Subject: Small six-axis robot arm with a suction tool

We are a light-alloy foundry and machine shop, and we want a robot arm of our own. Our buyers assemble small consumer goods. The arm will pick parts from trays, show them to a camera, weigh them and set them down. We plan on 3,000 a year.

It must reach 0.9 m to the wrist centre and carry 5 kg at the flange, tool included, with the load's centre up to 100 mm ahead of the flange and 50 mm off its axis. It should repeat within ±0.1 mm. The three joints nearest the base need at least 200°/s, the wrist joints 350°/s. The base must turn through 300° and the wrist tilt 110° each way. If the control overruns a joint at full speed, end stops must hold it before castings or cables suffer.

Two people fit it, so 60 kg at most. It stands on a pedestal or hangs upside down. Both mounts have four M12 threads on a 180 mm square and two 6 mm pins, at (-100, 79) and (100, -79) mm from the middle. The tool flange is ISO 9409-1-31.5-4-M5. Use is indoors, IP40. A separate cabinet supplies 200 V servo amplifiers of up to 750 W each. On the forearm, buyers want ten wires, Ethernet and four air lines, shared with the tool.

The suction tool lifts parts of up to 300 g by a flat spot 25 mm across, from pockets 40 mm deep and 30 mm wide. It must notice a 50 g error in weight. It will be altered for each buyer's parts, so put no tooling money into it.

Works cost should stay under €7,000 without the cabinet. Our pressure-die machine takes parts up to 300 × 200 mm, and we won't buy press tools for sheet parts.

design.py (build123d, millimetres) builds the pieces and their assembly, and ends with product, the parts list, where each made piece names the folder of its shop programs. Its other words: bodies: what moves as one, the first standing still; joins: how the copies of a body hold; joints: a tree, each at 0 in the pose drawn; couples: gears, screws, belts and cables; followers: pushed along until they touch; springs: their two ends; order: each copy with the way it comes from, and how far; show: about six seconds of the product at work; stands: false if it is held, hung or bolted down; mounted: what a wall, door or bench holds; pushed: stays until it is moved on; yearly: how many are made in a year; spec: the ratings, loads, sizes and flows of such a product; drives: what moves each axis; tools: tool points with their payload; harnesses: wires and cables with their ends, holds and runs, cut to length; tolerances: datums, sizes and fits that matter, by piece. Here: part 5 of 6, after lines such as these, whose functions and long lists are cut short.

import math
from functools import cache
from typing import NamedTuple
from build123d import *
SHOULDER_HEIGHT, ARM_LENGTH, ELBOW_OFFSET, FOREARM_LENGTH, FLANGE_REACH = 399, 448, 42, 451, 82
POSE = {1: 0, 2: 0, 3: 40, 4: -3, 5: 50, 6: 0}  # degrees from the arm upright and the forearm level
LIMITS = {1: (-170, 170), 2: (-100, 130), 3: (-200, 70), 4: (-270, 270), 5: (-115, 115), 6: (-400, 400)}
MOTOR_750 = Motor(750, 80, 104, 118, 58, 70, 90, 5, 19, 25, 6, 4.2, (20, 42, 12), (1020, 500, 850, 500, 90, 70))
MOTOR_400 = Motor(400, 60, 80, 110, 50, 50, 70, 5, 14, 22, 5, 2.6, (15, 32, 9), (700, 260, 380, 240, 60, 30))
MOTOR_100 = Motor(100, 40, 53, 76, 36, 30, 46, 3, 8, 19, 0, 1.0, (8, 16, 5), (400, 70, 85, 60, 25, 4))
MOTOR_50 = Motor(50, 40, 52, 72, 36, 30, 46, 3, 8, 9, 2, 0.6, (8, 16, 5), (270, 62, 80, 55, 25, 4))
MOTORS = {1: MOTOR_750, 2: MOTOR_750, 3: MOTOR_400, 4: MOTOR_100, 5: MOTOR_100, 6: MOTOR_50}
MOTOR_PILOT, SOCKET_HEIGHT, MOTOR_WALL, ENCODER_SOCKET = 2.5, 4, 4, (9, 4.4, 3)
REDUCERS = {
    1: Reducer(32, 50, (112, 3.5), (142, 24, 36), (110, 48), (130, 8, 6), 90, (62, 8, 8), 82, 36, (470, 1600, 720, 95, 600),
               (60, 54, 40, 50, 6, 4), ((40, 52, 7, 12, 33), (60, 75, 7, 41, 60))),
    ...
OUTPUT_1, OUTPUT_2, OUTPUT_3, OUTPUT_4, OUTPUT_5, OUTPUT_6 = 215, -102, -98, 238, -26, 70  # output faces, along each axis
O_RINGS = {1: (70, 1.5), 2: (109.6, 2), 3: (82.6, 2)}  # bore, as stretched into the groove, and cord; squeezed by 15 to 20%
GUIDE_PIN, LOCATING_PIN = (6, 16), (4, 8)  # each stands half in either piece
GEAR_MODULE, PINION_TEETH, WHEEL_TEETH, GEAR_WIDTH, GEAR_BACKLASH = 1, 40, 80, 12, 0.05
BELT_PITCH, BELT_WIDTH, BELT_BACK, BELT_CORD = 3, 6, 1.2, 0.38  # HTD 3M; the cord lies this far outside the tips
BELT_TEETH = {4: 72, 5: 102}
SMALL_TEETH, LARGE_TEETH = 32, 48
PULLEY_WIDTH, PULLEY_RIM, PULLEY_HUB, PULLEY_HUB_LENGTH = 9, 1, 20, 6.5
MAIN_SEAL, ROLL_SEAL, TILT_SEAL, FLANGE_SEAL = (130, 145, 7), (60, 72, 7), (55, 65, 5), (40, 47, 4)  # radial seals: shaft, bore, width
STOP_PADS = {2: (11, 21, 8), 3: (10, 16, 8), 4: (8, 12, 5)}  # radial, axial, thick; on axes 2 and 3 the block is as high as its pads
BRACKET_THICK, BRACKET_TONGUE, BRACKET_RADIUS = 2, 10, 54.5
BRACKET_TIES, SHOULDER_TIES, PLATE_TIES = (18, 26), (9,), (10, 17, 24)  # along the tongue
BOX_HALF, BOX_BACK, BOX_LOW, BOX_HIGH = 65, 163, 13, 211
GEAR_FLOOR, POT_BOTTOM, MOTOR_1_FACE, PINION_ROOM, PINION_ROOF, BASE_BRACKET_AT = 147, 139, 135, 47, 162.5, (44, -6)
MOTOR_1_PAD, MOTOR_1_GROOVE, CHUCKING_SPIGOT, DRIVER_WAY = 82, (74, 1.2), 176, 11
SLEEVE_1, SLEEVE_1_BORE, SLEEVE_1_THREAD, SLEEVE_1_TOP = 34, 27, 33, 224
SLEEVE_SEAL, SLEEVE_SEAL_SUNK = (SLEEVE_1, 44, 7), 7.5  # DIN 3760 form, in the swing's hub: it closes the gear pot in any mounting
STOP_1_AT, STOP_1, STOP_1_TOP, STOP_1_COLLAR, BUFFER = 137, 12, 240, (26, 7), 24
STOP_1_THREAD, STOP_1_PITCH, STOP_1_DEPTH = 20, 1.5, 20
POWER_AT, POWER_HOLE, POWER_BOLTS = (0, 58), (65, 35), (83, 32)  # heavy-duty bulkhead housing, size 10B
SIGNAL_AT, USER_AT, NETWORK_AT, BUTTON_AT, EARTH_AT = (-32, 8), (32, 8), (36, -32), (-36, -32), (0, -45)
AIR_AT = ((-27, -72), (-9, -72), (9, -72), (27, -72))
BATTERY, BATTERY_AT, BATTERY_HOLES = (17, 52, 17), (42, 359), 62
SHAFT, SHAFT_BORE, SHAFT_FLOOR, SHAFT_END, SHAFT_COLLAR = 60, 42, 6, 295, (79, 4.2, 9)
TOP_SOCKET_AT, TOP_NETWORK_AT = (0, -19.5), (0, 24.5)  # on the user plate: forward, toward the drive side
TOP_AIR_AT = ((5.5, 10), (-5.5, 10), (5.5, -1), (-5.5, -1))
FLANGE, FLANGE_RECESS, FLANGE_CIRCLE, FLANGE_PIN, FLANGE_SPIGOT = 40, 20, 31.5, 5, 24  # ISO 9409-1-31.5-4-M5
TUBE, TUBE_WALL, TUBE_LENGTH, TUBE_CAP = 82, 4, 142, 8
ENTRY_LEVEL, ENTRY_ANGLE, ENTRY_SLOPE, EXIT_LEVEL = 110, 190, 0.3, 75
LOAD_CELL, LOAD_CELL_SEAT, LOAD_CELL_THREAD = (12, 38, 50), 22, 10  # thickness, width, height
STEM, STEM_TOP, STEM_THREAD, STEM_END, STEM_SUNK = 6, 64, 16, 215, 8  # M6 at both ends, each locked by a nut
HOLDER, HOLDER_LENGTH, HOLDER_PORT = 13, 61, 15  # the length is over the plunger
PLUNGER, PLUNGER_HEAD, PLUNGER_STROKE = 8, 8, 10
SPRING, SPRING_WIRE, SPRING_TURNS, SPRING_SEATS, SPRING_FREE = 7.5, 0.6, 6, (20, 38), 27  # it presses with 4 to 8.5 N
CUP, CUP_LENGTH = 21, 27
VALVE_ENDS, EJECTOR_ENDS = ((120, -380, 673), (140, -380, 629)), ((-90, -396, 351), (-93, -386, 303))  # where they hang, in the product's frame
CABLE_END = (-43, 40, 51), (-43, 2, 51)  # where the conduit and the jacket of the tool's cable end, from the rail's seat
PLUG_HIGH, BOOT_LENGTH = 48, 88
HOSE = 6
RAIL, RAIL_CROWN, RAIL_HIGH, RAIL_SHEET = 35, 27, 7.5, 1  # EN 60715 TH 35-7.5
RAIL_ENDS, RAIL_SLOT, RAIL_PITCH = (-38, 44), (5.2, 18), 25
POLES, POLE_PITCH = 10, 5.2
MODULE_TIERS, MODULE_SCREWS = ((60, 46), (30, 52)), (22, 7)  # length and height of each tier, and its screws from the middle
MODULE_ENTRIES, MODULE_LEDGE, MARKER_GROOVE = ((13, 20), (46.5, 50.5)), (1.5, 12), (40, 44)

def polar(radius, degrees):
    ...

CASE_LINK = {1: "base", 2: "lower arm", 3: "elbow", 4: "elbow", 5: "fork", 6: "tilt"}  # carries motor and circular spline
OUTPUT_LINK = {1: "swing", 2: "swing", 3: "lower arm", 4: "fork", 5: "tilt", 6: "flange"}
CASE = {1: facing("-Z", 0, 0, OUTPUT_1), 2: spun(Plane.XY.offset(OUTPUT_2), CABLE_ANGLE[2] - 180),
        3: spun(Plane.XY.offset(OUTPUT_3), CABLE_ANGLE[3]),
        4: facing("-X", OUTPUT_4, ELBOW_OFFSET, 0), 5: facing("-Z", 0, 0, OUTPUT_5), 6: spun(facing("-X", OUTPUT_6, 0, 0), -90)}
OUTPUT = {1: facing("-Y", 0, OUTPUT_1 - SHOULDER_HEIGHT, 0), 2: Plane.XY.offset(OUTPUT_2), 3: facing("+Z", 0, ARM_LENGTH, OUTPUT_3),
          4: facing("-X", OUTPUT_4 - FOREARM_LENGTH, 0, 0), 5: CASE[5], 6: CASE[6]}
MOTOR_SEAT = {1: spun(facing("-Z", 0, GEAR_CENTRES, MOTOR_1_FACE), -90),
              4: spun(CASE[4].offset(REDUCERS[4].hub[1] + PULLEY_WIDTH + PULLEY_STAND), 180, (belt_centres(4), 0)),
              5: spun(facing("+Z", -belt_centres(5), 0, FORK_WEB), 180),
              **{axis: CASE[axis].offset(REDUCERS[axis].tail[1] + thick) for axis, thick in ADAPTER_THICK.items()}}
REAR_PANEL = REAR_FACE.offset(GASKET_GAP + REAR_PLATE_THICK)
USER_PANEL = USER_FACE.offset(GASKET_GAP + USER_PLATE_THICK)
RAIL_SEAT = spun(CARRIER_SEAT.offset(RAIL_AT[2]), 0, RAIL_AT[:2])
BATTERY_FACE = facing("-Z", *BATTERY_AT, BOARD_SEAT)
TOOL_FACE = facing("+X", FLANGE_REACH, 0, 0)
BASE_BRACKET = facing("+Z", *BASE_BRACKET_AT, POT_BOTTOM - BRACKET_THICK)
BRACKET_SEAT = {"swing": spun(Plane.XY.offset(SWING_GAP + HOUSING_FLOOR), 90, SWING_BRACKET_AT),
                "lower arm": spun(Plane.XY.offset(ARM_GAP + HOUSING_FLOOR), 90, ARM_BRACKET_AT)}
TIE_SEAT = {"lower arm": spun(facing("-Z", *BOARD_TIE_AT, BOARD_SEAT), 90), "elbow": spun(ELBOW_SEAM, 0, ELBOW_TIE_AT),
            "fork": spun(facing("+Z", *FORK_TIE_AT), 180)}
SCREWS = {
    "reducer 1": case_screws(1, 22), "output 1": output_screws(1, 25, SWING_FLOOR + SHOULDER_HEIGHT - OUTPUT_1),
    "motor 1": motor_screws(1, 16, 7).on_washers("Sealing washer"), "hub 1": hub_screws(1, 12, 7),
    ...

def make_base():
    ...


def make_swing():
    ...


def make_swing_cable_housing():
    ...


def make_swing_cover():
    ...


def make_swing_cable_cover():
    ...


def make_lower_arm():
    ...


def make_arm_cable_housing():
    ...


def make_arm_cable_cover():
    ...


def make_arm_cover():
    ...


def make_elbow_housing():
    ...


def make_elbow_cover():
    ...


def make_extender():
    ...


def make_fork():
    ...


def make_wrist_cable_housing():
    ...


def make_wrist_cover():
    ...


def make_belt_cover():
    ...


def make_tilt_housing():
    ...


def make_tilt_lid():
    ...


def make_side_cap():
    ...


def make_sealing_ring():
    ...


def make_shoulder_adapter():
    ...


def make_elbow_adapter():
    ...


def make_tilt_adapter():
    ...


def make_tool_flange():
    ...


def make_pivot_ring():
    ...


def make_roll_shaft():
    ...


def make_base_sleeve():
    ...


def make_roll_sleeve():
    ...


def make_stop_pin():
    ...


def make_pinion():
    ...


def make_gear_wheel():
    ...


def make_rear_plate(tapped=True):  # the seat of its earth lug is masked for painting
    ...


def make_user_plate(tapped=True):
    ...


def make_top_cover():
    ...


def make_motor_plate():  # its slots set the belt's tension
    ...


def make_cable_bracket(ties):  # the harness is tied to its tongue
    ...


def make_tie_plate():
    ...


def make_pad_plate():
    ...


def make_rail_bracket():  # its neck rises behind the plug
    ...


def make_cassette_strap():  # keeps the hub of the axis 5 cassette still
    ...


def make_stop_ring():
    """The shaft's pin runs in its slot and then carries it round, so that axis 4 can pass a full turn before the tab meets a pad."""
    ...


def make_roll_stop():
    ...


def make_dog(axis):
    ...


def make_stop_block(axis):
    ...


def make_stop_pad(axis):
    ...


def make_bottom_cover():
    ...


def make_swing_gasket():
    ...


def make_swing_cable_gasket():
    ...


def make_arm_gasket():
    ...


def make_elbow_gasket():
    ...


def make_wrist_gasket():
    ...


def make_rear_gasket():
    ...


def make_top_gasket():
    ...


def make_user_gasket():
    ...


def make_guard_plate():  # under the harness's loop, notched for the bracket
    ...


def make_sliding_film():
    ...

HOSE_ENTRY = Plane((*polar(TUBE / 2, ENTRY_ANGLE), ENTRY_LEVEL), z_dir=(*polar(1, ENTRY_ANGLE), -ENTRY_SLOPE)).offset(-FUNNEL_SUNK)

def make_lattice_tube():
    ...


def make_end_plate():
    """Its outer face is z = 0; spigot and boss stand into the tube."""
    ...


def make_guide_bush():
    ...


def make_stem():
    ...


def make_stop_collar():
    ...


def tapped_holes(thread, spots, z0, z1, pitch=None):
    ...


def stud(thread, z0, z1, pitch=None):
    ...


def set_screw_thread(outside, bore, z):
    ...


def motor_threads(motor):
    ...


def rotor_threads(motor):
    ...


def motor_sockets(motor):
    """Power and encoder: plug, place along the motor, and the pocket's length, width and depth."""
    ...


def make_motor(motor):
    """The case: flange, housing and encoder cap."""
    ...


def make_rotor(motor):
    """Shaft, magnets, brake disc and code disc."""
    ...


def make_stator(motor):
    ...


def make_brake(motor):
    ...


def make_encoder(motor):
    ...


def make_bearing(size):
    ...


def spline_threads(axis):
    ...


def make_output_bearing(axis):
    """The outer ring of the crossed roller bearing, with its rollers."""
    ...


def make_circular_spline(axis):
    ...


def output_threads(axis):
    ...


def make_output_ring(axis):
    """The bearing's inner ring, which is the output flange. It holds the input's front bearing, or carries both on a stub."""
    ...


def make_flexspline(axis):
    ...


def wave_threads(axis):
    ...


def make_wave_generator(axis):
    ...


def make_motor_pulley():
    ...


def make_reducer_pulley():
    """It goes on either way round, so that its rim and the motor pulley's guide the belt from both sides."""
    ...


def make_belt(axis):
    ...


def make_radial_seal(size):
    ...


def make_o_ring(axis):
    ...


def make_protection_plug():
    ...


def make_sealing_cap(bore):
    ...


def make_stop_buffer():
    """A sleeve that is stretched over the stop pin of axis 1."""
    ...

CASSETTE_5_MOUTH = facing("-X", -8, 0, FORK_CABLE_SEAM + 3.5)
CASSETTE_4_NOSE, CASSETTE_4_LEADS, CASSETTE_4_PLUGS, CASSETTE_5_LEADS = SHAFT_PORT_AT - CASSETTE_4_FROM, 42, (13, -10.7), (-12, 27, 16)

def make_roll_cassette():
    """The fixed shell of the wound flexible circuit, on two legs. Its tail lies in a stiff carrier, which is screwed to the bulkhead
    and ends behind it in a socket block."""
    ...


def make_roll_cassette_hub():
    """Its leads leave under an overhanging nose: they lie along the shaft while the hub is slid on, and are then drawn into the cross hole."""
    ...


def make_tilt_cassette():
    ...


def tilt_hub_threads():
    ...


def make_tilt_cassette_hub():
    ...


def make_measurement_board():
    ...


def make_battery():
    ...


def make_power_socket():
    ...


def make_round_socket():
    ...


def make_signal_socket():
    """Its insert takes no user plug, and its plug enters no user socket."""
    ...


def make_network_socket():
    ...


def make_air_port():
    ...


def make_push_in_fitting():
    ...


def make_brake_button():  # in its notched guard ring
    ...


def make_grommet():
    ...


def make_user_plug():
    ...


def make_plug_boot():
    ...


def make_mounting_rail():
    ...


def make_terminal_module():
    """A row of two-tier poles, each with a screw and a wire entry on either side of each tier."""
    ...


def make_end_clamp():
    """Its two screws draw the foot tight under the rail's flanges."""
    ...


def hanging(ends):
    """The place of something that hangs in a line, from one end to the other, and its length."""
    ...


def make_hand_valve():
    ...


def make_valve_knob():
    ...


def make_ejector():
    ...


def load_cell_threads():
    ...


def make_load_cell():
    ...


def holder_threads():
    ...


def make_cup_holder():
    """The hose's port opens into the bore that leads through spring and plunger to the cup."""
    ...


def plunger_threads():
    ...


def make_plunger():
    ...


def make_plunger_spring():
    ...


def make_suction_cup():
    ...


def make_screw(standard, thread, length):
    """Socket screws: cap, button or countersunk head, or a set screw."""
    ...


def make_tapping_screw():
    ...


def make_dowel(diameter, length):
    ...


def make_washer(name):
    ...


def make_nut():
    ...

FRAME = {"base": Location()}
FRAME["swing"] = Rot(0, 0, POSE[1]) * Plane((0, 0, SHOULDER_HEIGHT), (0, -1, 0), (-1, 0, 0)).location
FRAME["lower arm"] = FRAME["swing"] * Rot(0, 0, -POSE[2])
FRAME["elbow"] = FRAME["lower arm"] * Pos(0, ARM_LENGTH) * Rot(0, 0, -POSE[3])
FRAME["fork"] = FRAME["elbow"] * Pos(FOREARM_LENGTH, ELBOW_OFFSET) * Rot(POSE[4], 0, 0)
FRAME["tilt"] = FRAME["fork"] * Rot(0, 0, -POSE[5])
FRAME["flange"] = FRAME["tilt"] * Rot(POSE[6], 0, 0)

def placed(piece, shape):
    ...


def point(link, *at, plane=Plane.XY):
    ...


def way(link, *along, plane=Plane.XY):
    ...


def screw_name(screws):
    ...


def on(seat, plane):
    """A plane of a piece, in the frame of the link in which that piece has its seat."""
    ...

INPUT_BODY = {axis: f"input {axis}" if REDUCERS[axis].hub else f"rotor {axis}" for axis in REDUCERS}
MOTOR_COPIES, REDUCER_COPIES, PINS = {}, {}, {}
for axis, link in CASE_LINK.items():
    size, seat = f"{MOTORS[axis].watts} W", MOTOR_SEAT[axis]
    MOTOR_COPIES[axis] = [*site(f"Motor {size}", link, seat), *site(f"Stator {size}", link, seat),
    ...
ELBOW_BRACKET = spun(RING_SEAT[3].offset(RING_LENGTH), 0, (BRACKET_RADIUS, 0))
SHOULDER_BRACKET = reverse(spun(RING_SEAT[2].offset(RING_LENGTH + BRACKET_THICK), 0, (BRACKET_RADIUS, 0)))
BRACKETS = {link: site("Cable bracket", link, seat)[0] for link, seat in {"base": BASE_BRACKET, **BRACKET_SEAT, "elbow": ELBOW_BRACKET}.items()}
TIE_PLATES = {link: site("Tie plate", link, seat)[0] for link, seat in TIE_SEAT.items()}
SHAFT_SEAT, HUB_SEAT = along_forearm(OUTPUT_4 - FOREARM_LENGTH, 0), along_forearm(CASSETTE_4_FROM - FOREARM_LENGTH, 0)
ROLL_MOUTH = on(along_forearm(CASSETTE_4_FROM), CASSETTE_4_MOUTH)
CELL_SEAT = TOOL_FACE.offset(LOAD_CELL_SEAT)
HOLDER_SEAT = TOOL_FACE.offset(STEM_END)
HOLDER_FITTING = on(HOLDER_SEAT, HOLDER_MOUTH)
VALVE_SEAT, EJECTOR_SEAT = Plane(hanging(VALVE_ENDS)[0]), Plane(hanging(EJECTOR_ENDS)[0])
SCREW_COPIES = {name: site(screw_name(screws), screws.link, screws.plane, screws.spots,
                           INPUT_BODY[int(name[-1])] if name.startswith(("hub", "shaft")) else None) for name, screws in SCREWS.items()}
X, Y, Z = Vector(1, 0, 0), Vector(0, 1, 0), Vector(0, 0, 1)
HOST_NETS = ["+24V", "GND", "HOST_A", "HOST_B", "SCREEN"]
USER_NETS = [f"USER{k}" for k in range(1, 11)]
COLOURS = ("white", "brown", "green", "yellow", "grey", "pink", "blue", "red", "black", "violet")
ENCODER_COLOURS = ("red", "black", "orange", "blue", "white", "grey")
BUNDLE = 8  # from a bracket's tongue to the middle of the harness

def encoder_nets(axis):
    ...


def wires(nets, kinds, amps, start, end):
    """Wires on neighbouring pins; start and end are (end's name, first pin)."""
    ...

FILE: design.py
def power_wires(axis, start, end):
    motor = MOTORS[axis]
    size = {750: "AWG18", 400: "AWG22"}.get(motor.watts, "AWG26")
    kinds = [*(f"{size} flex {colour}" for colour in ("brown", "black", "grey")), f"{min(size, 'AWG22')} flex green-yellow",
             "AWG26 flex red", "AWG26 flex blue"]
    return wires([f"U{axis}", f"V{axis}", f"W{axis}", "PE", f"BRAKE{axis}", "BRAKE_0V"], kinds, [motor.amps] * 3 + [0, 0.3, 0.3], start,
                 end)


def signal_wires(nets, colours, amps, start, end):
    return wires(nets, [f"AWG28 flex {colour}" for colour in colours], [amps] * len(nets), start, end)


def encoder_wires(axis, start, end):
    return signal_wires(encoder_nets(axis), ENCODER_COLOURS, 0.08, start, end)


def screened(cores):
    """The same wires as one screened cable with its data pair twisted, for the long runs beside the motors' wires; the last is its drain."""
    (start, _), (end, _) = (pin.split(".") for pin in cores[0][1:3])
    return {"kind": f"{len(cores)}x0.08 screened robot cable", "d": 2.8, "from": start, "to": end,
            "cores": [[net, a.split(".")[1], b.split(".")[1], kind.split()[-1], amps] for net, a, b, kind, amps in cores]}


def end_on(copy, by, link, plane, at=(0, 0, 0), out=Z, row=X, **more):
    return {"on": copy, "by": by, "at": point(link, *at, plane=plane), "out": way(link, *out, plane=plane),
            "row": way(link, *row, plane=plane), **more}


def motor_ends(*axes):
    return {f"{kind}{axis}": end_on(MOTOR_COPIES[axis][0], plug, CASE_LINK[axis], MOTOR_SEAT[axis],
                                    (0, MOTORS[axis].frame / 2 + SOCKET_HEIGHT, z), Y, Z, keyed=f"label {axis}")
            for axis in axes for kind, (plug, z, *_) in zip(("motor", "encoder"), motor_sockets(MOTORS[axis]))}


def tie(bracket, link, seat, depth, along=-Z, beside=-BUNDLE):
    return {"tie": bracket, "at": point(link, beside, 0, -depth, plane=seat), "along": way(link, *along, plane=seat)}


def plate_tie(link, across, above, notch):
    return {"tie": TIE_PLATES[link], "at": point(link, PLATE_TIES[notch], across, above, plane=TIE_SEAT[link]),
            "along": way(link, *X, plane=TIE_SEAT[link])}


def earth_lug(name, toward):
    screws = SCREWS[name]
    return end_on(SCREW_COPIES[name][0], "ring M4", screws.link, screws.plane, (0, 0, -screws.grip), toward, Z)


def fork_at(link, at, along, plane=Plane.XY):
    return {"at": point(link, *at, plane=plane), "along": way(link, *Vector(along).normalized(), plane=plane)}


def led(link, *places):
    return [point(link, *place) for place in places]


def fan(start, **lengths):
    return [[start, length, end] for end, length in lengths.items()]


def sleeved(*via):
    """A run in a glass-fibre sleeve, against a motor's heat and the castings' edges."""
    return {"via": list(via), "cover": "sleeve"}


HOSE_COIL = [(48 + 13 * k, ELBOW_OFFSET + y, z) for k in range(8) for y, z in [polar(21, -45 - 90 * k)]]
MAIN_HARNESS = {
    "name": "Main harness", "after": "@rear plate",
    "ends": {
        # Its contacts are crimped on and snap into the insert
        "power": end_on("Power socket-1", "screw", "base", REAR_PANEL, (*POWER_AT, -20), -Z,
                        pins={str(k + 1): point("base", POWER_AT[0] + 4 * (k % 10) - 18, POWER_AT[1] + 8 - 4 * (k // 10), -20,
                                                plane=REAR_PANEL) for k in range(41)}),
        "signal": end_on("Signal socket-1", "solder", "base", REAR_PANEL, (*SIGNAL_AT, -12), -Z, pitch=2),
        "user": end_on("Round socket-1", "solder", "base", REAR_PANEL, (*USER_AT, -12), -Z, pitch=1.3),
        "network": end_on("Network socket-1", "JST GH 5", "base", REAR_PANEL, (*NETWORK_AT, -12), -Z),
        "button": end_on("Brake button-1", "solder", "base", REAR_PANEL, (*BUTTON_AT, -24), -Z, pitch=6),
        "plate_earth": earth_lug("plate earth", -Y), "base_earth": earth_lug("base earth", Y), "swing_earth": earth_lug("swing earth", Y),
        **{f"air{k}": end_on(f"Air port-{k}", "fitting", "base", REAR_PANEL, (*at, -13), -Z) for k, at in enumerate(AIR_AT, 1)},
        **motor_ends(1, 2, 3, 4),
        "host": {"board": "Measurement board-1", "ref": "J1"},
        "lower": {"board": "Measurement board-1", "ref": "J2", "keyed": "white housing"},
        "upper": {"board": "Measurement board-1", "ref": "J3", "keyed": "black housing"},
        "roll_power": end_on("Roll cassette-1", "Micro-Fit 2x6", "elbow", ROLL_MOUTH, (CASSETTE_4_PLUGS[0], 0, 0)),
        "roll_signal": end_on("Roll cassette-1", "JST PHD 2x11", "elbow", ROLL_MOUTH, (CASSETTE_4_PLUGS[1], 0, 0)),
        "top_network": end_on("Network socket-2", "JST GH 5", "fork", USER_PANEL, (*TOP_NETWORK_AT, -12), -Z),
        **{f"top_air{k}": end_on(f"Air port-{k + 4}", "fitting", "fork", USER_PANEL, (*at, -13), -Z) for k, at in enumerate(TOP_AIR_AT, 1)},
    },
    "holds": {
        "box": fork_at("base", (39, 108, 126), (0.6, -0.8, 0)), "hoses": fork_at("base", (24, 112, 42), (0.6, -0.8, 0)),
        "base_fork": fork_at("base", (58, 38, 122), (-0.2, -1, 0.3)),
        "base_tie": tie(BRACKETS["base"], "base", BASE_BRACKET, BRACKET_TIES[1], (0, -0.6, -0.8), BRACKET_THICK + BUNDLE + 1),
        "swing_tie": tie(BRACKETS["swing"], "swing", BRACKET_SEAT["swing"], BRACKET_TIES[0], Z),
        "shoulder_tie": tie("Shoulder bracket-1", "lower arm", SHOULDER_BRACKET, SHOULDER_TIES[0], Z),
        "arm_foot": fork_at("lower arm", (-14, 98, 0), Y), "arm_waist": fork_at("lower arm", (-24, 195, 0), Y),
        "board_tie": plate_tie("lower arm", 0, BRACKET_THICK + 5, 2),
        "arm_tie": tie(BRACKETS["lower arm"], "lower arm", BRACKET_SEAT["lower arm"], BRACKET_TIES[0], Z),
        "elbow_tie": tie(BRACKETS["elbow"], "elbow", ELBOW_BRACKET, BRACKET_TIES[1]),
        "elbow_fork": fork_at("elbow", (72, 16, 30), (1, 0, -0.2)),
        "coil_tie": plate_tie("elbow", 0, -5.2, 2), "wrist_tie": plate_tie("fork", 0, BRACKET_THICK + 5.2, 0),
    },
    "runs": [
        *fan("box", power=80, signal=55, user=95, network=115, button=70, plate_earth=95), *fan("hoses", air1=46, air2=48, air3=58, air4=72),
        sleeved("box", 77, *led("base", (55, 74, 124)), "base_fork"), ["hoses", 145, *led("base", (50, 76, 48), (70, 62, 88)), "base_fork"],
        *fan("base_fork", motor1=45, encoder1=65, base_tie=51), ["base_tie", 60, *led("base", (66, -26, 112)), "base_earth"],
        ["base_tie", 385, *led("base", (50, -32, 78), (28, -36, 42), (4, -12, 58), (0, 0, 100), (0, 0, GEAR_FLOOR), (0, 0, SLEEVE_1_TOP)),
         *led("swing", (0, -151, 10)), "swing_tie"],
        ["swing_tie", 120, *led("swing", (-6, -146, 76), (-30, -126, 90), (-43, -100, 82)), "swing_earth"],
        ["swing_tie", 262, *led("swing", (0, -132, 88), (-10, -70, 110), (-22, 0, 118), (-15, 34, 112)), "shoulder_tie"],
        sleeved("shoulder_tie", 108, *led("lower arm", (-13, 48.5, 58), (-14.5, 54, 36), (-15, 68, 12)), "arm_foot", 105, "arm_waist", 110,
                "arm_tie"),
        ["arm_foot", 125, *led("lower arm", (36, 58, 8), (56, 30, 12)), "motor2"],
        ["arm_foot", 130, *led("lower arm", (36, 58, 26), (54, 30, 34)), "encoder2"],
        ["arm_waist", 135, "board_tie"], *fan("board_tie", host=72, lower=76, upper=72),
        ["arm_tie", 307, *led("lower arm", (-24, 284, 92), (-36, 350, 104), (-20, 420, 106), (28, 438, 104)), "elbow_tie"],
        *fan("elbow_fork", elbow_tie=39, roll_power=115, roll_signal=108),
        ["elbow_fork", 135, *led("elbow", (40, 44, 30), (14, 66, 12), (-16, 62, 6)), "motor3"],
        ["elbow_fork", 125, *led("elbow", (44, 44, 36), (14, 62, 30), (-16, 56, 26)), "encoder3"],
        ["elbow_fork", 125, *led("elbow", (115, 50, 44)), "motor4"], ["elbow_fork", 115, *led("elbow", (100, 55, 46)), "encoder4"],
        sleeved("elbow_tie", 290, *led("elbow", (46, 10, 22), (36, -32, 8), (-4, -55, 2), (-50, -26, -6), (-72, 28, -14)), "coil_tie"),
        ["coil_tie", 504, *led("elbow", (0, 62, -14), *HOSE_COIL, (172, ELBOW_OFFSET, 0), (250, ELBOW_OFFSET, 0)), "wrist_tie"],
        ["wrist_tie", 90, *led("fork", (-120, 10, 6), (-126, 28, -6), (-132, 33, -22)), "top_network"],
        *(["wrist_tie", 90, *led("fork", (-120, 4, 14)), f"top_air{k}"] for k in range(1, 5)),
    ],
    "wires": [
        *(wire for axis in (1, 2, 3, 4) for wire in power_wires(axis, ("power", 6 * axis - 5), (f"motor{axis}", 1))),
        *power_wires(5, ("power", 25), ("roll_power", 1)), *power_wires(6, ("power", 31), ("roll_power", 7)),
        *wires(["BUTTON_24V", "RELEASE"], ["AWG24 flex red", "AWG24 flex white"], [0.1, 0.1], ("power", 37), ("button", 1)),
        *(["PE", f"power.{pin}", f"{lug}_earth.1", "AWG18 flex green-yellow"] for pin, lug in enumerate(("base", "plate", "swing"), 39)),
        *signal_wires(USER_NETS, COLOURS, 0.5, ("user", 1), ("roll_signal", 13)),
    ],
    "cables": [
        screened(signal_wires(HOST_NETS, ("red", "black", "blue", "white", "grey"), 0.15, ("signal", 1), ("host", 1))),
        *(screened(encoder_wires(axis, ("lower", 6 * axis - 5), (f"encoder{axis}", 1))) for axis in (1, 2, 3)),
        *(screened(encoder_wires(axis, ("upper", 6 * axis - 23), end))
          for axis, end in ((4, ("encoder4", 1)), (5, ("roll_signal", 1)), (6, ("roll_signal", 7)))),
        {"kind": "4x0.05 screened star quad robot cable", "d": 2.8, "from": "network", "to": "top_network",
         "cores": [[net, str(k), str(k), colour, 0.02]
                   for k, (net, colour) in enumerate((("TD+", "yellow"), ("RD+", "white"), ("TD-", "orange"), ("RD-", "blue"),
                                                      ("NET_SCREEN", "grey")), 1)]},
        *({"kind": "PU hose 4x2.5", "d": 4, "from": f"air{k}", "to": f"top_air{k}"} for k in range(1, 5)),
    ],
}
BATTERY_LEAD = {
    "name": "Battery lead", "after": SCREW_COPIES["battery"][0],
    "ends": {"cell": end_on("Battery-1", "lead", "lower arm", BATTERY_FACE, (0, -10, BATTERY[2]), pitch=2),
             "board": {"board": "Measurement board-1", "ref": "J4"}},
    "runs": [["cell", 55, "board"]],
    "wires": signal_wires(["CELL", "GND"], ("red", "black"), 0.01, ("cell", 1), ("board", 1)),
}
WRIST_HARNESS = {
    "name": "Wrist harness", "after": "User gasket-1",
    "ends": {
        "roll": end_on("Roll cassette hub-1", "mould", "fork", HUB_SEAT, (-CASSETTE_4_LEADS, 0, CASSETTE_4_NOSE), X, Y), **motor_ends(5),
        "user": end_on("Round socket-2", "solder", "fork", USER_PANEL, (*TOP_SOCKET_AT, -12), -Z, pitch=1.5),
        "tilt_power": end_on("Tilt cassette hub-1", "JST PA 6", "fork", CASSETTE_5_MOUTH, (-5.5, 0, 0), keyed="red housing"),
        "tilt_signal": end_on("Tilt cassette hub-1", "JST GH 6", "fork", CASSETTE_5_MOUTH, (8, 0, 0), keyed="red housing"),
    },
    "holds": {"root": {**plate_tie("fork", 8.8, 2, 1), "after": SCREW_COPIES["fork tie plate"][0]}},
    "runs": [sleeved("roll", 72, *led("fork", (-177, -2, 20), (-164, -9, 2)), "root"),
             ["root", 120, *led("fork", (-122, -16, 8), (-128, 10, 20)), "user"],
             *({"via": ["root", 78, *led("fork", (-118, -32, z)), end], "cover": "twisted"} for end, z in (("motor5", -2), ("encoder5", 10))),
             *({"via": ["root", 162, *led("fork", (-122, -12, 12), (-120, y, 34), (-95, y, 46)), end], "cover": "twisted"}
               for end, y in (("tilt_power", -6), ("tilt_signal", 8)))],
    "wires": [*power_wires(5, ("roll", 1), ("motor5", 1)), *power_wires(6, ("roll", 7), ("tilt_power", 1)),
              *encoder_wires(5, ("roll", 13), ("encoder5", 1)),
              *encoder_wires(6, ("roll", 19), ("tilt_signal", 1)), *signal_wires(USER_NETS, COLOURS, 0.5, ("roll", 25), ("user", 1))],
}
TILT_HARNESS = {
    "name": "Tilt leads", "after": "@pivot",
    "ends": {"tilt": end_on("Tilt cassette-1", "mould", "tilt", Plane.XY, CASSETTE_5_LEADS, -Z), **motor_ends(6)},
    "runs": fan("tilt", motor6=37, encoder6=25),
    "wires": [*power_wires(6, ("tilt", 1), ("motor6", 1)), *encoder_wires(6, ("tilt", 7), ("encoder6", 1))],
}
TOOL_CABLE = {
    "name": "Tool cable",
    "ends": {"plug": end_on("Plug boot-1", "mould", "fork", USER_PANEL, (TOP_SOCKET_AT[0], TOP_SOCKET_AT[1] + BOOT_LENGTH, PLUG_HIGH), Y),
             "cores": {"by": "strip", "body": "fork", **fork_at("fork", CABLE_END[1], -Y, RAIL_SEAT)},
             "module": end_on("Terminal module-1", "screw", "fork", RAIL_SEAT, (-MODULE_TIERS[0][0] / 2, 0, sum(MODULE_ENTRIES[0]) / 2),
                              -X, Y, pitch=POLE_PITCH)},
    "holds": {"sleeve": fork_at("fork", CABLE_END[0], -Y, RAIL_SEAT)},
    "runs": [{"via": ["plug", 258, *led("base", (140, -337, 766), (160, -317, 799), (138, -290, 843), (90, -274, 866)), "sleeve"],
              "cover": "white conduit 8"},
             {"via": ["sleeve", 38, "cores"], "cover": "shrink"}, ["cores", 65, "module"]],
    "cables": [{"kind": "10x0.08 robot cable", "d": 6, "from": "plug", "to": "cores",
                "cores": [[net, str(k), str(k), "white", 0.5] for k, net in enumerate(USER_NETS, 1)]}],
    "wires": signal_wires(USER_NETS, ["white"] * len(USER_NETS), 0.5, ("cores", 1), ("module", 1)),
}
VALVE_OUTLET = VALVE_SEAT.offset(hanging(VALVE_ENDS)[1])


def blue_hose(start, end):
    return {"kind": "PU hose 6x4 blue", "d": HOSE, "from": start, "to": end}

# The load cell's lead is tied along the hose. Below the valve both bow backward, with the slack that axes 5 and 6 take up
TOOL_HOSE = {
    "name": "Tool hose",
    "ends": {"port": end_on("Push-in fitting-2", "fitting", "fork", USER_PANEL, (*TOP_AIR_AT[0], 22)),
             "feed": end_on("Hand valve-1", "fitting", "base", VALVE_SEAT, out=-Z),
             "inlet": end_on("Hand valve-1", "fitting", "base", VALVE_OUTLET),
             "outlet": end_on("Ejector-1", "fitting", "base", EJECTOR_SEAT, out=-Z),
             "cell": end_on("Load cell-1", "lead", "flange", CELL_SEAT, (0, -LOAD_CELL[1] / 2, LOAD_CELL[2] / 2), -Y, Z, pitch=1),
             "module": end_on("Terminal module-1", "screw", "fork", RAIL_SEAT,
                              (MODULE_TIERS[1][0] / 2, 3 * POLE_PITCH, sum(MODULE_ENTRIES[1]) / 2), X, Y, pitch=POLE_PITCH)},
    "holds": {"relief": {"tie": "Mounting rail-1", **fork_at("fork", (RAIL / 2 - 2, RAIL_ENDS[1] - 4, RAIL_HIGH + 1.3), X, RAIL_SEAT)},
              "meet": fork_at("base", (90, -376, 716), (0.7, -0.15, -0.7)), "part": fork_at("base", (0, 0, -14), Z, VALVE_SEAT),
              "valve": {"tie": "Hand valve-1", **fork_at("base", (-8.4, 0, -8), Z, VALVE_OUTLET)},
              "join": fork_at("base", (150, -352, 600), (-0.05, 1, -0.08)),
              "tube": {"by": "Grommet-1", **fork_at("flange", (0, 0, 0), Z, on(TOOL_FACE, HOSE_ENTRY))},
              "lattice": {"tie": "Lattice tube-1", **fork_at("flange", (FLANGE_REACH + EXIT_LEVEL, (TUBE - TUBE_WALL) / 2, 0), (0, 1, 0.5))}},
    "runs": [["module", 84, *(point("fork", *at, plane=RAIL_SEAT) for at in ((28, 34, 48), (14, 41, 30), (4, 41, 16))), "relief"],
             {"via": ["relief", 142, *led("base", (58, -335, 778), (70, -362, 750)), "meet"], "cover": "white sleeve"},
             ["port", 104, *led("base", (34, -350, 748), (66, -370, 737)), "meet"],
             {"via": ["meet", 40, "part"], "cover": "white ties"}, ["part", 14, "feed"],
             {"via": ["part", 56, *(point("base", -9.5, 0, z, plane=VALVE_SEAT) for z in (4, 20)), "valve", 57, "join"],
              "cover": "white sleeve"}, ["inlet", 46, "join"],
             {"via": ["join", 625, *led("base", (153, -248, 571), (148, -144, 538), (130, -84, 505),
                                         (100, -84, 476), (62, -148, 447), (24, -258, 416)), "tube"], "cover": "white ties"},
             ["tube", 82, "cell"], ["tube", 84, "lattice", 135, *led("base", (-34, -428, 420), (-70, -415, 387)), "outlet"]],
    "cables": [blue_hose("port", "feed"), blue_hose("inlet", "outlet")],
    "wires": signal_wires(["EXC+", "EXC-", "SIG+", "SIG-"], ["white"] * 4, 0.02, ("cell", 1), ("module", 1)),
}
VACUUM_HOSE = {
    "name": "Vacuum hose",
    "ends": {"inlet": end_on("Ejector-1", "fitting", "base", EJECTOR_SEAT.offset(hanging(EJECTOR_ENDS)[1])),
             "outlet": end_on("Push-in fitting-1", "fitting", "flange", HOLDER_FITTING.offset(17))},
    "runs": [["inlet", 79, *led("base", (-75, -378, 281)), "outlet"]],
    "cables": [blue_hose("inlet", "outlet")],
}
HARNESSES = [MAIN_HARNESS, BATTERY_LEAD, WRIST_HARNESS, TILT_HARNESS, TOOL_CABLE, TOOL_HOSE, VACUUM_HOSE]


# ================================================================ bill of materials
def made(material, finish, *names, **more):
    return {name: {"folder": name.lower().replace(" ", "_"), "material": material, "finish": finish, **more} for name in names}


def bought(what, material, finish, grams, threads=()):
    return {"bought": what, "material": material, "finish": finish, "grams": round(grams, 1), **({"threads": threads} if threads else {})}


WHITE = "#f6f1e6 paint"
CUP_HOLDER = (f"spring plunger for a suction cup, {PLUNGER_STROKE} mm stroke, M6 ends, M5 side port, "
              f"with compression spring {SPRING_WIRE} x {SPRING + SPRING_WIRE} x {SPRING_FREE}, {SPRING_TURNS} turns")
PIECES = {
    **made("aluminium A356", WHITE, "Swing", "Swing cable housing", "Lower arm", "Arm cable housing", "Elbow housing", "Extender", "Fork",
           "Tilt housing"),
    **made("aluminium A356", WHITE, "Base", threads=tapped_holes(SLEEVE_1_THREAD, [(0, 0)], GEAR_FLOOR, GEAR_FLOOR - 8, 1.5)
           + tapped_holes(STOP_1_THREAD, [(0, STOP_1_AT)], BOX_HIGH - 1, BOX_HIGH - 1 - STOP_1_DEPTH, STOP_1_PITCH)),
    **made("aluminium A380", WHITE, "Swing cover", "Swing cable cover", "Arm cover", "Arm cable cover", "Elbow cover",
           "Wrist cable housing", "Wrist cover", "Belt cover", "Tilt lid", "Side cap"),
    **made("aluminium 5052-H32", WHITE, "Top cover", "Rear plate", "User plate"),
    **made("aluminium 5052-H32", "aluminium", "Bottom cover"),
    **made("aluminium 6061-T6", "aluminium", "Sealing ring", "Shoulder adapter", "Elbow adapter", "Tilt adapter", "Pivot ring",
           "Roll sleeve", "Guide bush"),
    **made("alloy steel 42CrMo4", "steel", "Roll shaft", "Tool flange"),
    **made("case-hardening steel 16MnCr5", "steel", "Pinion", "Gear wheel"),
    **made("alloy steel 42CrMo4", "zinc steel", "Stop pin", threads=stud(STOP_1_THREAD, -3, -STOP_1_DEPTH, STOP_1_PITCH)),
    **made("stainless steel 420", "stainless steel", "Stem",
           threads=stud(STEM, STEM_END + STEM_SUNK - STEM_THREAD, STEM_END + STEM_SUNK) + stud(STEM, STEM_TOP, STEM_TOP + STEM_THREAD)),
    **made("stainless steel 303", "stainless steel", "Stop collar"),
    **made("structural steel S355", "zinc steel", "Motor plate", "Cable bracket", "Shoulder bracket", "Tie plate", "Cassette strap", "Stop ring",
           "Roll stop"),
    **made("alloy steel 42CrMo4", "zinc steel", "Shoulder dog", "Elbow dog", "Shoulder stop", "Elbow stop"),
    **made("structural steel S355", WHITE, "Pad plate"),
    **made("mild steel S235", WHITE, "Rail bracket"),
    **made("acetal (POM)", "white plastic", "Base sleeve", threads=stud(SLEEVE_1_THREAD, -2.5, -8, 1.5)),
    **made("PP", "white plastic", "Guard plate"),
    **made("rubber NBR", "grey rubber", "Swing gasket", "Swing cable gasket", "Arm gasket", "Elbow gasket", "Wrist gasket", "Rear gasket",
           "Top gasket", "User gasket"),
    **made("FR4", "green plastic", "Measurement board"),
    **made("PETG", "white plastic", "Lattice tube"),
    **made("PETG", "#6ec3f0 plastic", "End plate"),
    **{screw_name(screws): {"bought": f"{screws.standard} M{screws.thread}x{screws.length}", "finish": "zinc steel"}
       for screws in SCREWS.values()},
    "Set screw": {"bought": "ISO4026 M4x6"}, "Tapping screw": {"bought": "TAPPING 2.9x13"}, "Nut": {"bought": "ISO4032 M6"},
    **{f"Washer {thread}": {"bought": f"ISO7089 M{thread}"} for thread in (5, 6)},
    "Hardened washer": bought("hardened washer 8.4 x 15 x 1.6, 300 HV, ISO 7092", "steel", "blackened steel", 1.5),
    "Sealing washer": bought("copper sealing washer 5 x 9 x 1, DIN 7603", "copper", "copper", 0.4),
    "Toothed washer": bought("toothed lock washer 4.3, DIN 6798 A", "spring steel", "zinc steel", 0.1),
    "Guide pin": bought("hardened dowel pin 6 m6 x 16, ISO 8734", "bearing steel 100Cr6", "steel", 3.5),
    "Locating pin": {"bought": "ISO2338 4x8"}, "Tool pin": {"bought": "ISO2338 5x12"},
    **{name: bought("radial shaft seal with dust lip {} x {} x {}".format(*size), "rubber NBR", "black rubber", size[0] * size[2] / 25)
       for name, size in (("Main seal", MAIN_SEAL), ("Roll seal", ROLL_SEAL), ("Tilt seal", TILT_SEAL), ("Flange seal", FLANGE_SEAL),
                          ("Sleeve seal", SLEEVE_SEAL))},
    **{f"O-ring {axis}": {"bought": f"ORING {int(bore)}x{cord}"} for axis, (bore, cord) in O_RINGS.items()},
    **{f"Belt {axis}": bought(f"timing belt HTD {teeth * BELT_PITCH}-3M-{BELT_WIDTH}", "rubber CR", "black rubber", teeth / 20)
       for axis, teeth in BELT_TEETH.items()},
    "Motor pulley": bought(f"timing pulley HTD 3M, {SMALL_TEETH} teeth, hard anodised, one flange, bore 8", "aluminium", "aluminium", 19,
                           set_screw_thread(PULLEY_HUB, MOTOR_100.shaft, PULLEY_HUB_LENGTH / 2)),
    "Reducer pulley": bought(f"timing pulley HTD 3M, {LARGE_TEETH} teeth, hard anodised, one flange, bore 24, with bolt holes", "aluminium",
                             "aluminium", 24),
    "Stop buffer": bought("polyurethane sleeve 12 x 24 x 23, 95 Shore A", "TPU", "black rubber", 9),
    **{f"{joint} pad": bought("cast polyurethane buffer {} x {} x {}, 60 Shore D".format(*size), "TPU", "black rubber", math.prod(size) / 830)
       for joint, size in zip(("Shoulder", "Elbow", "Roll"), STOP_PADS.values())},
    "Grease plug": bought("sealing cap for a 6.5 mm bore", "rubber NBR", "black rubber", 0.2),
    "Protection plug": bought("push-in blanking plug for a 6 mm hole", "silicone", "white plastic", 0.4),
    "Grommet": bought("cable grommet for a 10 mm hole in a 3 mm wall, 7 mm cable", "rubber EPDM", "#d8d8d4 rubber", 0.5),
    "Sealing cap": bought("sealing cap for an 11 mm bore", "rubber NBR", "black rubber", 0.4),
    "Stop dowel": bought("hardened dowel pin 4 m6 x 8, ISO 8734", "bearing steel 100Cr6", "steel", 0.7),
    "Tilt dowel": bought("hardened dowel pin 4 m6 x 14, ISO 8734", "bearing steel 100Cr6", "steel", 1.3),
    "Sliding film": bought("self-adhesive glass cloth with a low-friction face, 70 x 36 x 0.5", "glass fabric", "white plastic", 3),
    "Roll cassette": bought("flexible printed circuit cassette, 34 ways, 560 degrees", "PBT-GF30", "black plastic", 90),
    "Roll cassette hub": bought("flexible printed circuit cassette, 34 ways, 560 degrees", "PBT-GF30", "#c8862a plastic", 35,
                                set_screw_thread(SHAFT + 12, SHAFT, CASSETTE_4_NOSE)),
    "Tilt cassette": bought("flexible printed circuit cassette, 12 ways, 280 degrees", "PBT-GF30", "black plastic", 15),
    "Tilt cassette hub": bought("flexible printed circuit cassette, 12 ways, 280 degrees", "PBT-GF30", "#c8862a plastic", 18,
                                tilt_hub_threads()),
    "Battery": bought("encoder backup battery, 3.6 V 2.4 Ah primary cell in a holder with fuse and lead", "ABS", "black plastic", 26),
    "Power socket": bought("heavy-duty bulkhead socket size 10B, 42 crimp contacts with leading earth, 250 V 10 A", "aluminium", "grey paint", 150),
    "Signal socket": bought("M16 square-flange socket, 5 solder cups, 60 V 5 A", "zinc", "nickel", 24),
    "Round socket": bought("M16 square-flange socket, 12 solder cups, 60 V 3 A", "zinc", "nickel", 24),
    "Network socket": bought("M12 D-coded Ethernet socket, 4 contacts and shell on a rear header", "brass", "nickel", 16, stud(12, 0, -12, 1)),
    "Air port": bought("bulkhead air fitting, M5 to 4 mm push-in, 10 bar", "brass", "nickel", 5,
                       stud(8, 0, -8, 1) + tapped_holes(5, [(0, 0)], 5, -1)),
    "Push-in fitting": bought("push-in fitting, M5 to 6 mm hose", "brass", "black plastic", 5, stud(5, 0, -3)),
    "Brake button": bought("push button with guard ring, 24 V 5 A", "PA6", "black plastic", 25, stud(16, 0, -10, 1)),
    "User plug": bought("M16 bayonet plug, 12 contacts, with angled boot", "zinc", "nickel", 35),
    "Plug boot": bought("M16 bayonet plug, 12 contacts, with angled boot", "PVC", "black plastic", 12),
    "Load cell": bought("S-type load cell, 5 kg, 2 mV/V, with lead", "aluminium", "aluminium", 50, load_cell_threads()),
    "Terminal module": bought("weighing transmitter for a 35 mm rail, screw terminals in tiers, 24 V", "PA6", "#b4b7ba plastic", 110),
    "End clamp": bought("screw-on end clamp for a 35 mm rail, 9.5 wide", "PA6", "#b4b7ba plastic", 14),
    "Mounting rail": bought("slotted top-hat rail 35 x 7.5, EN 60715, cut to 82", "steel", "zinc steel", 28),
    "Hand valve": bought("in-line hand valve for 6 mm hose", "PBT-GF30", "black plastic", 20),
    "Valve knob": bought("in-line hand valve for 6 mm hose", "acetal (POM)", "#1f7bff plastic", 3),
    "Ejector": bought("in-line vacuum ejector for 6 mm hose, 0.7 mm nozzle", "PBT-GF30", "#e3cdb4 plastic", 8),
    "Cup holder": bought(CUP_HOLDER, "brass", "#2b2622 paint", 32, holder_threads()),
    "Plunger": bought(CUP_HOLDER, "stainless steel", "stainless steel", 10, plunger_threads()),
    "Plunger spring": bought(CUP_HOLDER, "spring steel", "steel", 0.3),
    "Suction cup": bought("bellows suction cup 21 mm on an M6 fitting", "silicone", "#f5d27a plastic", 7, stud(6, 0, -6)),
}
for motor in dict.fromkeys(MOTORS.values()):
    name = f"AC servo motor {motor.watts} W 200 V {motor.amps} A with shaft seal, 24 V brake and absolute encoder, short build"
    parts = (("Motor", "black paint", motor_threads(motor)), ("Rotor", "steel", rotor_threads(motor)), ("Stator", "copper", ()),
             ("Brake", "zinc steel", ()), ("Encoder", "green plastic", ()), ("Motor bearing", "steel", ()))
    PIECES.update({f"{part} {motor.watts} W": bought(name, "steel", finish, grams, threads)
                   for (part, finish, threads), grams in zip(parts, motor.grams)})
for axis, reducer in REDUCERS.items():
    name = f"strain wave reducer size {reducer.size}, {reducer.ratio}:1, {reducer.tail[1]} long, with crossed roller bearing"
    name += " and sealed input bearings" * bool(reducer.hub)
    parts = (("Output bearing", "blackened steel", ()), ("Circular spline", "blackened steel", spline_threads(axis)),
             ("Output ring", "steel", output_threads(axis)), ("Flexspline", "steel", ()),
             ("Wave generator", "steel", wave_threads(axis)))
    PIECES.update({f"{part} {axis}": bought(name, "steel", finish, grams, threads)
                   for (part, finish, threads), grams in zip(parts, reducer.grams)})
    PIECES.update({f"Input bearing {bore}x{outside}": bought(name, "steel", "steel", grams) for bore, outside, *_, grams in reducer.bearings})

# ================================================================ motion
LINKS = list(FRAME)
AXIS_WAY = {1: Y, 2: -Z, 3: -Z, 4: X, 5: -Z, 6: X}  # in the frame of the link that the axis moves
TORQUES = {1: (99, 281), 2: (178, 459), 3: (87, 204), 4: (16.5, 44), 5: (11, 23), 6: (5.4, 16)}  # rated and peak: the lesser of reducer and geared motor
JOINTS, COUPLES = [], []
for axis, along in AXIS_WAY.items():
    name, direction, carrier = f"axis {axis}", way(LINKS[axis], *along), CASE_LINK[axis]
    JOINTS.append({"name": name, "type": "hinge", "on": LINKS[axis - 1], "moves": LINKS[axis],
                   "at": point(OUTPUT_LINK[axis], 0, 0, 0, plane=OUTPUT[axis]), "axis": direction,
                   "range": [limit - POSE[axis] for limit in LIMITS[axis]]})
    for body, seat in {INPUT_BODY[axis]: CASE[axis].offset(REDUCERS[axis].tail[1]), f"rotor {axis}": MOTOR_SEAT[axis]}.items():
        JOINTS.append({"name": body, "type": "hinge", "on": carrier, "moves": body, "at": point(carrier, 0, 0, 0, plane=seat),
                       "axis": direction})
    COUPLES.append({"follows": INPUT_BODY[axis], "drive": name, "ratio": REDUCERS[axis].ratio * (1 if carrier == LINKS[axis] else -1),
                    "between": REDUCER_COPIES[axis][:2], "unit": True})
JOINTS.append({"name": "stop ring", "type": "hinge", "on": "elbow", "moves": "stop ring", "at": point("elbow", OUTPUT_4, ELBOW_OFFSET, 0),
               "axis": way("elbow", *X)})
JOINTS.append({"name": "plunger", "type": "slide", "on": "flange", "moves": "plunger", "axis": way("flange", *-X),
               "at": point("flange", 0, 0, SPRING_SEATS[1], plane=HOLDER_SEAT), "range": [0, PLUNGER_STROKE]})
COUPLES.append({"follows": "rotor 1", "drive": "input 1", "ratio": -WHEEL_TEETH / PINION_TEETH, "between": ["Pinion-1", "Gear wheel-1"]})
COUPLES += [{"follows": f"rotor {axis}", "drive": f"input {axis}", "between": [f"Motor pulley-{axis - 3}", f"Reducer pulley-{axis - 3}"],
             "belt": f"Belt {axis}-1"} for axis in (4, 5)]


def reach(turn, radius, height, twist=0, roll=0):
    """The move that sets the cup, pointing down, at a radius and height."""
    up, forearm = height + FLANGE_REACH + STEM_END + HOLDER_LENGTH + CUP_LENGTH - SHOULDER_HEIGHT, math.hypot(FOREARM_LENGTH, ELBOW_OFFSET)
    span = math.hypot(radius, up)
    shoulder = math.degrees(math.atan2(radius, up) - math.acos((ARM_LENGTH ** 2 + span ** 2 - forearm ** 2) / (2 * ARM_LENGTH * span)))
    elbow = 90 + math.degrees(math.atan2(ELBOW_OFFSET,
                                         FOREARM_LENGTH) - math.acos((ARM_LENGTH ** 2 + forearm ** 2 - span ** 2) / (2 * ARM_LENGTH * forearm)))
    return {f"axis {axis}": round(angle - POSE[axis], 1)
            for axis, angle in enumerate((turn, shoulder, elbow, roll, 90 - shoulder - elbow, twist), 1)}


if __name__ == "__main__":
    assembly = Compound(children=[
        *placed("Base", make_base()),  # Base
        *placed("Swing", make_swing()),  # Swing
        *placed("Swing cover", make_swing_cover()),  # Swing cover
        *placed("Swing cable housing", make_swing_cable_housing()),  # Swing cable housing
        *placed("Swing cable cover", make_swing_cable_cover()),  # Swing cable cover
        *placed("Lower arm", make_lower_arm()),  # Lower arm
        *placed("Arm cover", make_arm_cover()),  # Arm cover
        *placed("Arm cable housing", make_arm_cable_housing()),  # Arm cable housing
        *placed("Arm cable cover", make_arm_cable_cover()),  # Arm cable cover
        *placed("Elbow housing", make_elbow_housing()),  # Elbow housing
        *placed("Extender", make_extender()),  # Extender
        *placed("Fork", make_fork()),  # Fork
        *placed("Belt cover", make_belt_cover()),  # Belt cover
        *placed("Wrist cable housing", make_wrist_cable_housing()),  # Wrist cable housing
        *placed("Wrist cover", make_wrist_cover()),  # Wrist cover
        *placed("Tilt cassette hub", make_tilt_cassette_hub()),  # Tilt cassette hub
        *placed("Tilt housing", make_tilt_housing()),  # Tilt housing
        *placed("Pivot ring", make_pivot_ring()),  # Pivot ring
        *placed("Tilt cassette", make_tilt_cassette()),  # Tilt cassette
        *placed("Motor 750 W", make_motor(MOTOR_750)),  # Motor 750 W
        *placed("Stator 750 W", make_stator(MOTOR_750)),  # Stator 750 W
        *placed("Rotor 750 W", make_rotor(MOTOR_750)),  # Rotor 750 W
        *placed("Brake 750 W", make_brake(MOTOR_750)),  # Brake 750 W
        *placed("Encoder 750 W", make_encoder(MOTOR_750)),  # Encoder 750 W
        *placed("Motor bearing 750 W", make_bearing(MOTOR_750.bearing)),  # Motor bearing 750 W
        *placed("Wave generator 1", make_wave_generator(1)),  # Wave generator 1
        *placed("Flexspline 1", make_flexspline(1)),  # Flexspline 1
        *placed("Circular spline 1", make_circular_spline(1)),  # Circular spline 1
        *placed("Output bearing 1", make_output_bearing(1)),  # Output bearing 1
        *placed("Output ring 1", make_output_ring(1)),  # Output ring 1
        *placed("Input bearing 40x52", make_bearing(REDUCERS[1].bearings[0])),  # Input bearing 40x52
        *placed("Input bearing 60x75", make_bearing(REDUCERS[1].bearings[1])),  # Input bearing 60x75
        *placed("Wave generator 2", make_wave_generator(2)),  # Wave generator 2
        *placed("Flexspline 2", make_flexspline(2)),  # Flexspline 2
        *placed("Circular spline 2", make_circular_spline(2)),  # Circular spline 2
        *placed("Output bearing 2", make_output_bearing(2)),  # Output bearing 2
        *placed("Output ring 2", make_output_ring(2)),  # Output ring 2
        *placed("Motor 400 W", make_motor(MOTOR_400)),  # Motor 400 W
        *placed("Stator 400 W", make_stator(MOTOR_400)),  # Stator 400 W
        *placed("Rotor 400 W", make_rotor(MOTOR_400)),  # Rotor 400 W
        *placed("Brake 400 W", make_brake(MOTOR_400)),  # Brake 400 W
        *placed("Encoder 400 W", make_encoder(MOTOR_400)),  # Encoder 400 W
        *placed("Motor bearing 400 W", make_bearing(MOTOR_400.bearing)),  # Motor bearing 400 W
        *placed("Wave generator 3", make_wave_generator(3)),  # Wave generator 3
        *placed("Flexspline 3", make_flexspline(3)),  # Flexspline 3
        *placed("Circular spline 3", make_circular_spline(3)),  # Circular spline 3
        *placed("Output bearing 3", make_output_bearing(3)),  # Output bearing 3
        *placed("Output ring 3", make_output_ring(3)),  # Output ring 3
        *placed("Motor 100 W", make_motor(MOTOR_100)),  # Motor 100 W
        *placed("Stator 100 W", make_stator(MOTOR_100)),  # Stator 100 W
        *placed("Rotor 100 W", make_rotor(MOTOR_100)),  # Rotor 100 W
        *placed("Brake 100 W", make_brake(MOTOR_100)),  # Brake 100 W
        *placed("Encoder 100 W", make_encoder(MOTOR_100)),  # Encoder 100 W
        *placed("Motor bearing 100 W", make_bearing(MOTOR_100.bearing)),  # Motor bearing 100 W
        *placed("Wave generator 4", make_wave_generator(4)),  # Wave generator 4
        *placed("Flexspline 4", make_flexspline(4)),  # Flexspline 4
        *placed("Circular spline 4", make_circular_spline(4)),  # Circular spline 4
        *placed("Output bearing 4", make_output_bearing(4)),  # Output bearing 4
        *placed("Output ring 4", make_output_ring(4)),  # Output ring 4
        *placed("Input bearing 25x32", make_bearing(REDUCERS[4].bearings[0])),  # Input bearing 25x32
        *placed("Input bearing 40x50", make_bearing(REDUCERS[4].bearings[1])),  # Input bearing 40x50
        *placed("Wave generator 5", make_wave_generator(5)),  # Wave generator 5
        *placed("Flexspline 5", make_flexspline(5)),  # Flexspline 5
        *placed("Circular spline 5", make_circular_spline(5)),  # Circular spline 5
        *placed("Output bearing 5", make_output_bearing(5)),  # Output bearing 5
        *placed("Output ring 5", make_output_ring(5)),  # Output ring 5
        *placed("Input bearing 10x19", make_bearing(REDUCERS[5].bearings[0])),  # Input bearing 10x19
        *placed("Motor 50 W", make_motor(MOTOR_50)),  # Motor 50 W
        *placed("Stator 50 W", make_stator(MOTOR_50)),  # Stator 50 W
        *placed("Rotor 50 W", make_rotor(MOTOR_50)),  # Rotor 50 W
        *placed("Brake 50 W", make_brake(MOTOR_50)),  # Brake 50 W
        *placed("Encoder 50 W", make_encoder(MOTOR_50)),  # Encoder 50 W
        *placed("Motor bearing 50 W", make_bearing(MOTOR_50.bearing)),  # Motor bearing 50 W
        *placed("Wave generator 6", make_wave_generator(6)),  # Wave generator 6
        *placed("Flexspline 6", make_flexspline(6)),  # Flexspline 6
        *placed("Circular spline 6", make_circular_spline(6)),  # Circular spline 6
        *placed("Output bearing 6", make_output_bearing(6)),  # Output bearing 6
        *placed("Output ring 6", make_output_ring(6)),  # Output ring 6
        *placed("Pinion", make_pinion()),  # Pinion
        *placed("O-ring 1", make_o_ring(1)),  # O-ring 1
        *placed("Set screw", make_screw("ISO4026", 4, 6)),  # Set screw
        *placed("Gear wheel", make_gear_wheel()),  # Gear wheel
        *placed("Motor plate", make_motor_plate()),  # Motor plate
        *placed("Motor pulley", make_motor_pulley()),  # Motor pulley
        *placed("Reducer pulley", make_reducer_pulley()),  # Reducer pulley
        *placed("Belt 4", make_belt(4)),  # Belt 4
        *placed("Belt 5", make_belt(5)),  # Belt 5
        *placed("Shoulder adapter", make_shoulder_adapter()),  # Shoulder adapter
        *placed("O-ring 2", make_o_ring(2)),  # O-ring 2
        *placed("Shoulder dog", make_dog(2)),  # Shoulder dog
        *placed("Shoulder stop", make_stop_block(2)),  # Shoulder stop
        *placed("Shoulder pad", make_stop_pad(2)),  # Shoulder pad
        *placed("Cable bracket", make_cable_bracket(BRACKET_TIES)),  # Cable bracket
        *placed("Shoulder bracket", make_cable_bracket(SHOULDER_TIES)),  # Shoulder bracket
        *placed("Tie plate", make_tie_plate()),  # Tie plate
        *placed("Elbow adapter", make_elbow_adapter()),  # Elbow adapter
        *placed("O-ring 3", make_o_ring(3)),  # O-ring 3
        *placed("Elbow dog", make_dog(3)),  # Elbow dog
        *placed("Elbow stop", make_stop_block(3)),  # Elbow stop
        *placed("Elbow pad", make_stop_pad(3)),  # Elbow pad
        *placed("Sealing ring", make_sealing_ring()),  # Sealing ring
        *placed("Main seal", make_radial_seal(MAIN_SEAL)),  # Main seal
        *placed("Guide pin", make_dowel(*GUIDE_PIN)),  # Guide pin
        *placed("Locating pin", make_dowel(*LOCATING_PIN)),  # Locating pin
        *placed("Base sleeve", make_base_sleeve()),  # Base sleeve
        *placed("Sleeve seal", make_radial_seal(SLEEVE_SEAL)),  # Sleeve seal
        *placed("Stop pin", make_stop_pin()),  # Stop pin
        *placed("Sealing cap", make_sealing_cap(DRIVER_WAY)),  # Sealing cap
        *placed("Side cap", make_side_cap()),  # Side cap
        *placed("Bottom cover", make_bottom_cover()),  # Bottom cover
        *placed("Rear gasket", make_rear_gasket()),  # Rear gasket
        *placed("Rear plate", make_rear_plate()),  # Rear plate
        *placed("Power socket", make_power_socket()),  # Power socket
        *placed("Signal socket", make_signal_socket()),  # Signal socket
        *placed("Round socket", make_round_socket()),  # Round socket
        *placed("Network socket", make_network_socket()),  # Network socket
        *placed("Brake button", make_brake_button()),  # Brake button
        *placed("Air port", make_air_port()),  # Air port
        *placed("Top gasket", make_top_gasket()),  # Top gasket
        *placed("Top cover", make_top_cover()),  # Top cover
        *placed("Swing gasket", make_swing_gasket()),  # Swing gasket
        *placed("Swing cable gasket", make_swing_cable_gasket()),  # Swing cable gasket
        *placed("Arm gasket", make_arm_gasket()),  # Arm gasket
        *placed("Wrist gasket", make_wrist_gasket()),  # Wrist gasket
        *placed("Guard plate", make_guard_plate()),  # Guard plate
        *placed("Sliding film", make_sliding_film()),  # Sliding film
        *placed("Measurement board", make_measurement_board()),  # Measurement board
        *placed("Battery", make_battery()),  # Battery
        *placed("Elbow gasket", make_elbow_gasket()),  # Elbow gasket
        *placed("Elbow cover", make_elbow_cover()),  # Elbow cover
        *placed("Pad plate", make_pad_plate()),  # Pad plate
        *placed("Terminal module", make_terminal_module()),  # Terminal module
        *placed("Mounting rail", make_mounting_rail()),  # Mounting rail
        *placed("End clamp", make_end_clamp()),  # End clamp
        *placed("Rail bracket", make_rail_bracket()),  # Rail bracket
        *placed("Stop buffer", make_stop_buffer()),  # Stop buffer
        *placed("Stop ring", make_stop_ring()),  # Stop ring
        *placed("Roll stop", make_roll_stop()),  # Roll stop
        *placed("Roll pad", make_stop_pad(4)),  # Roll pad
        *placed("Roll cassette", make_roll_cassette()),  # Roll cassette
        *placed("Roll seal", make_radial_seal(ROLL_SEAL)),  # Roll seal
        *placed("Roll shaft", make_roll_shaft()),  # Roll shaft
        *placed("Roll sleeve", make_roll_sleeve()),  # Roll sleeve
        *placed("Stop dowel", make_dowel(4, 8)),  # Stop dowel
        *placed("Roll cassette hub", make_roll_cassette_hub()),  # Roll cassette hub
        *placed("User gasket", make_user_gasket()),  # User gasket
        *placed("User plate", make_user_plate()),  # User plate
        *placed("Protection plug", make_protection_plug()),  # Protection plug
        *placed("Cassette strap", make_cassette_strap()),  # Cassette strap
        *placed("Tilt seal", make_radial_seal(TILT_SEAL)),  # Tilt seal
        *placed("Tilt dowel", make_dowel(4, 14)),  # Tilt dowel
        *placed("Tilt lid", make_tilt_lid()),  # Tilt lid
        *placed("Tilt adapter", make_tilt_adapter()),  # Tilt adapter
        *placed("Tool flange", make_tool_flange()),  # Tool flange
        *placed("Flange seal", make_radial_seal(FLANGE_SEAL)),  # Flange seal
        *placed("Grease plug", make_sealing_cap(REDUCERS[6].hollow)),  # Grease plug
        *placed("Tool pin", make_dowel(FLANGE_PIN, 12)),  # Tool pin
        *placed("Lattice tube", make_lattice_tube()),  # Lattice tube
        *placed("Grommet", make_grommet()),  # Grommet
        *placed("End plate", make_end_plate()),  # End plate
        *placed("Tapping screw", make_tapping_screw()),  # Tapping screw
        *placed("Stem", make_stem()),  # Stem
        *placed("Washer 5", make_washer("Washer 5")),  # Washer 5
        *placed("Washer 6", make_washer("Washer 6")),  # Washer 6
        *placed("Hardened washer", make_washer("Hardened washer")),  # Hardened washer
        *placed("Sealing washer", make_washer("Sealing washer")),  # Sealing washer
        *placed("Toothed washer", make_washer("Toothed washer")),  # Toothed washer
        *placed("Load cell", make_load_cell()),  # Load cell
        *placed("Nut", make_nut()),  # Nut
        *placed("Guide bush", make_guide_bush()),  # Guide bush
        *placed("Stop collar", make_stop_collar()),  # Stop collar
        *placed("Cup holder", make_cup_holder()),  # Cup holder
        *placed("Plunger", make_plunger()),  # Plunger
        *placed("Plunger spring", make_plunger_spring()),  # Plunger spring
        *placed("Suction cup", make_suction_cup()),  # Suction cup
        *placed("Push-in fitting", make_push_in_fitting()),  # Push-in fitting
        *placed("User plug", make_user_plug()),  # User plug
        *placed("Plug boot", make_plug_boot()),  # Plug boot
        *placed("Hand valve", make_hand_valve()),  # Hand valve
        *placed("Valve knob", make_valve_knob()),  # Valve knob
        *placed("Ejector", make_ejector()),  # Ejector
        *placed("Screw M6x22", make_screw("ISO4762", 6, 22)),  # Screw M6x22
        *placed("Screw M8x25", make_screw("ISO4762", 8, 25)),  # Screw M8x25
        *placed("Screw M5x16", make_screw("ISO4762", 5, 16)),  # Screw M5x16
        *placed("Screw M4x12", make_screw("ISO4762", 4, 12)),  # Screw M4x12
        *placed("Screw M6x25", make_screw("ISO4762", 6, 25)),  # Screw M6x25
        *placed("Screw M8x20", make_screw("ISO4762", 8, 20)),  # Screw M8x20
        *placed("Screw M5x25", make_screw("ISO4762", 5, 25)),  # Screw M5x25
        *placed("Screw M5x30", make_screw("ISO4762", 5, 30)),  # Screw M5x30
        *placed("Screw M6x35", make_screw("ISO4762", 6, 35)),  # Screw M6x35
        *placed("Screw M5x20", make_screw("ISO4762", 5, 20)),  # Screw M5x20
        *placed("Screw M5x10", make_screw("ISO4762", 5, 10)),  # Screw M5x10
        *placed("Screw M4x20", make_screw("ISO4762", 4, 20)),  # Screw M4x20
        *placed("Screw M3x8", make_screw("ISO4762", 3, 8)),  # Screw M3x8
        *placed("Screw M3x10", make_screw("ISO4762", 3, 10)),  # Screw M3x10
        *placed("Screw M3x12", make_screw("ISO4762", 3, 12)),  # Screw M3x12
        *placed("Screw M3x30", make_screw("ISO4762", 3, 30)),  # Screw M3x30
        *placed("Screw M4x10", make_screw("ISO4762", 4, 10)),  # Screw M4x10
        *placed("Screw M3x25", make_screw("ISO4762", 3, 25)),  # Screw M3x25
        *placed("Screw M3x6", make_screw("ISO4762", 3, 6)),  # Screw M3x6
        *placed("Button screw M4x6", make_screw("ISO7380", 4, 6)),  # Button screw M4x6
        *placed("Button screw M6x16", make_screw("ISO7380", 6, 16)),  # Button screw M6x16
        *placed("Screw M6x16", make_screw("ISO4762", 6, 16)),  # Screw M6x16
        *placed("Button screw M3x6", make_screw("ISO7380", 3, 6)),  # Button screw M3x6
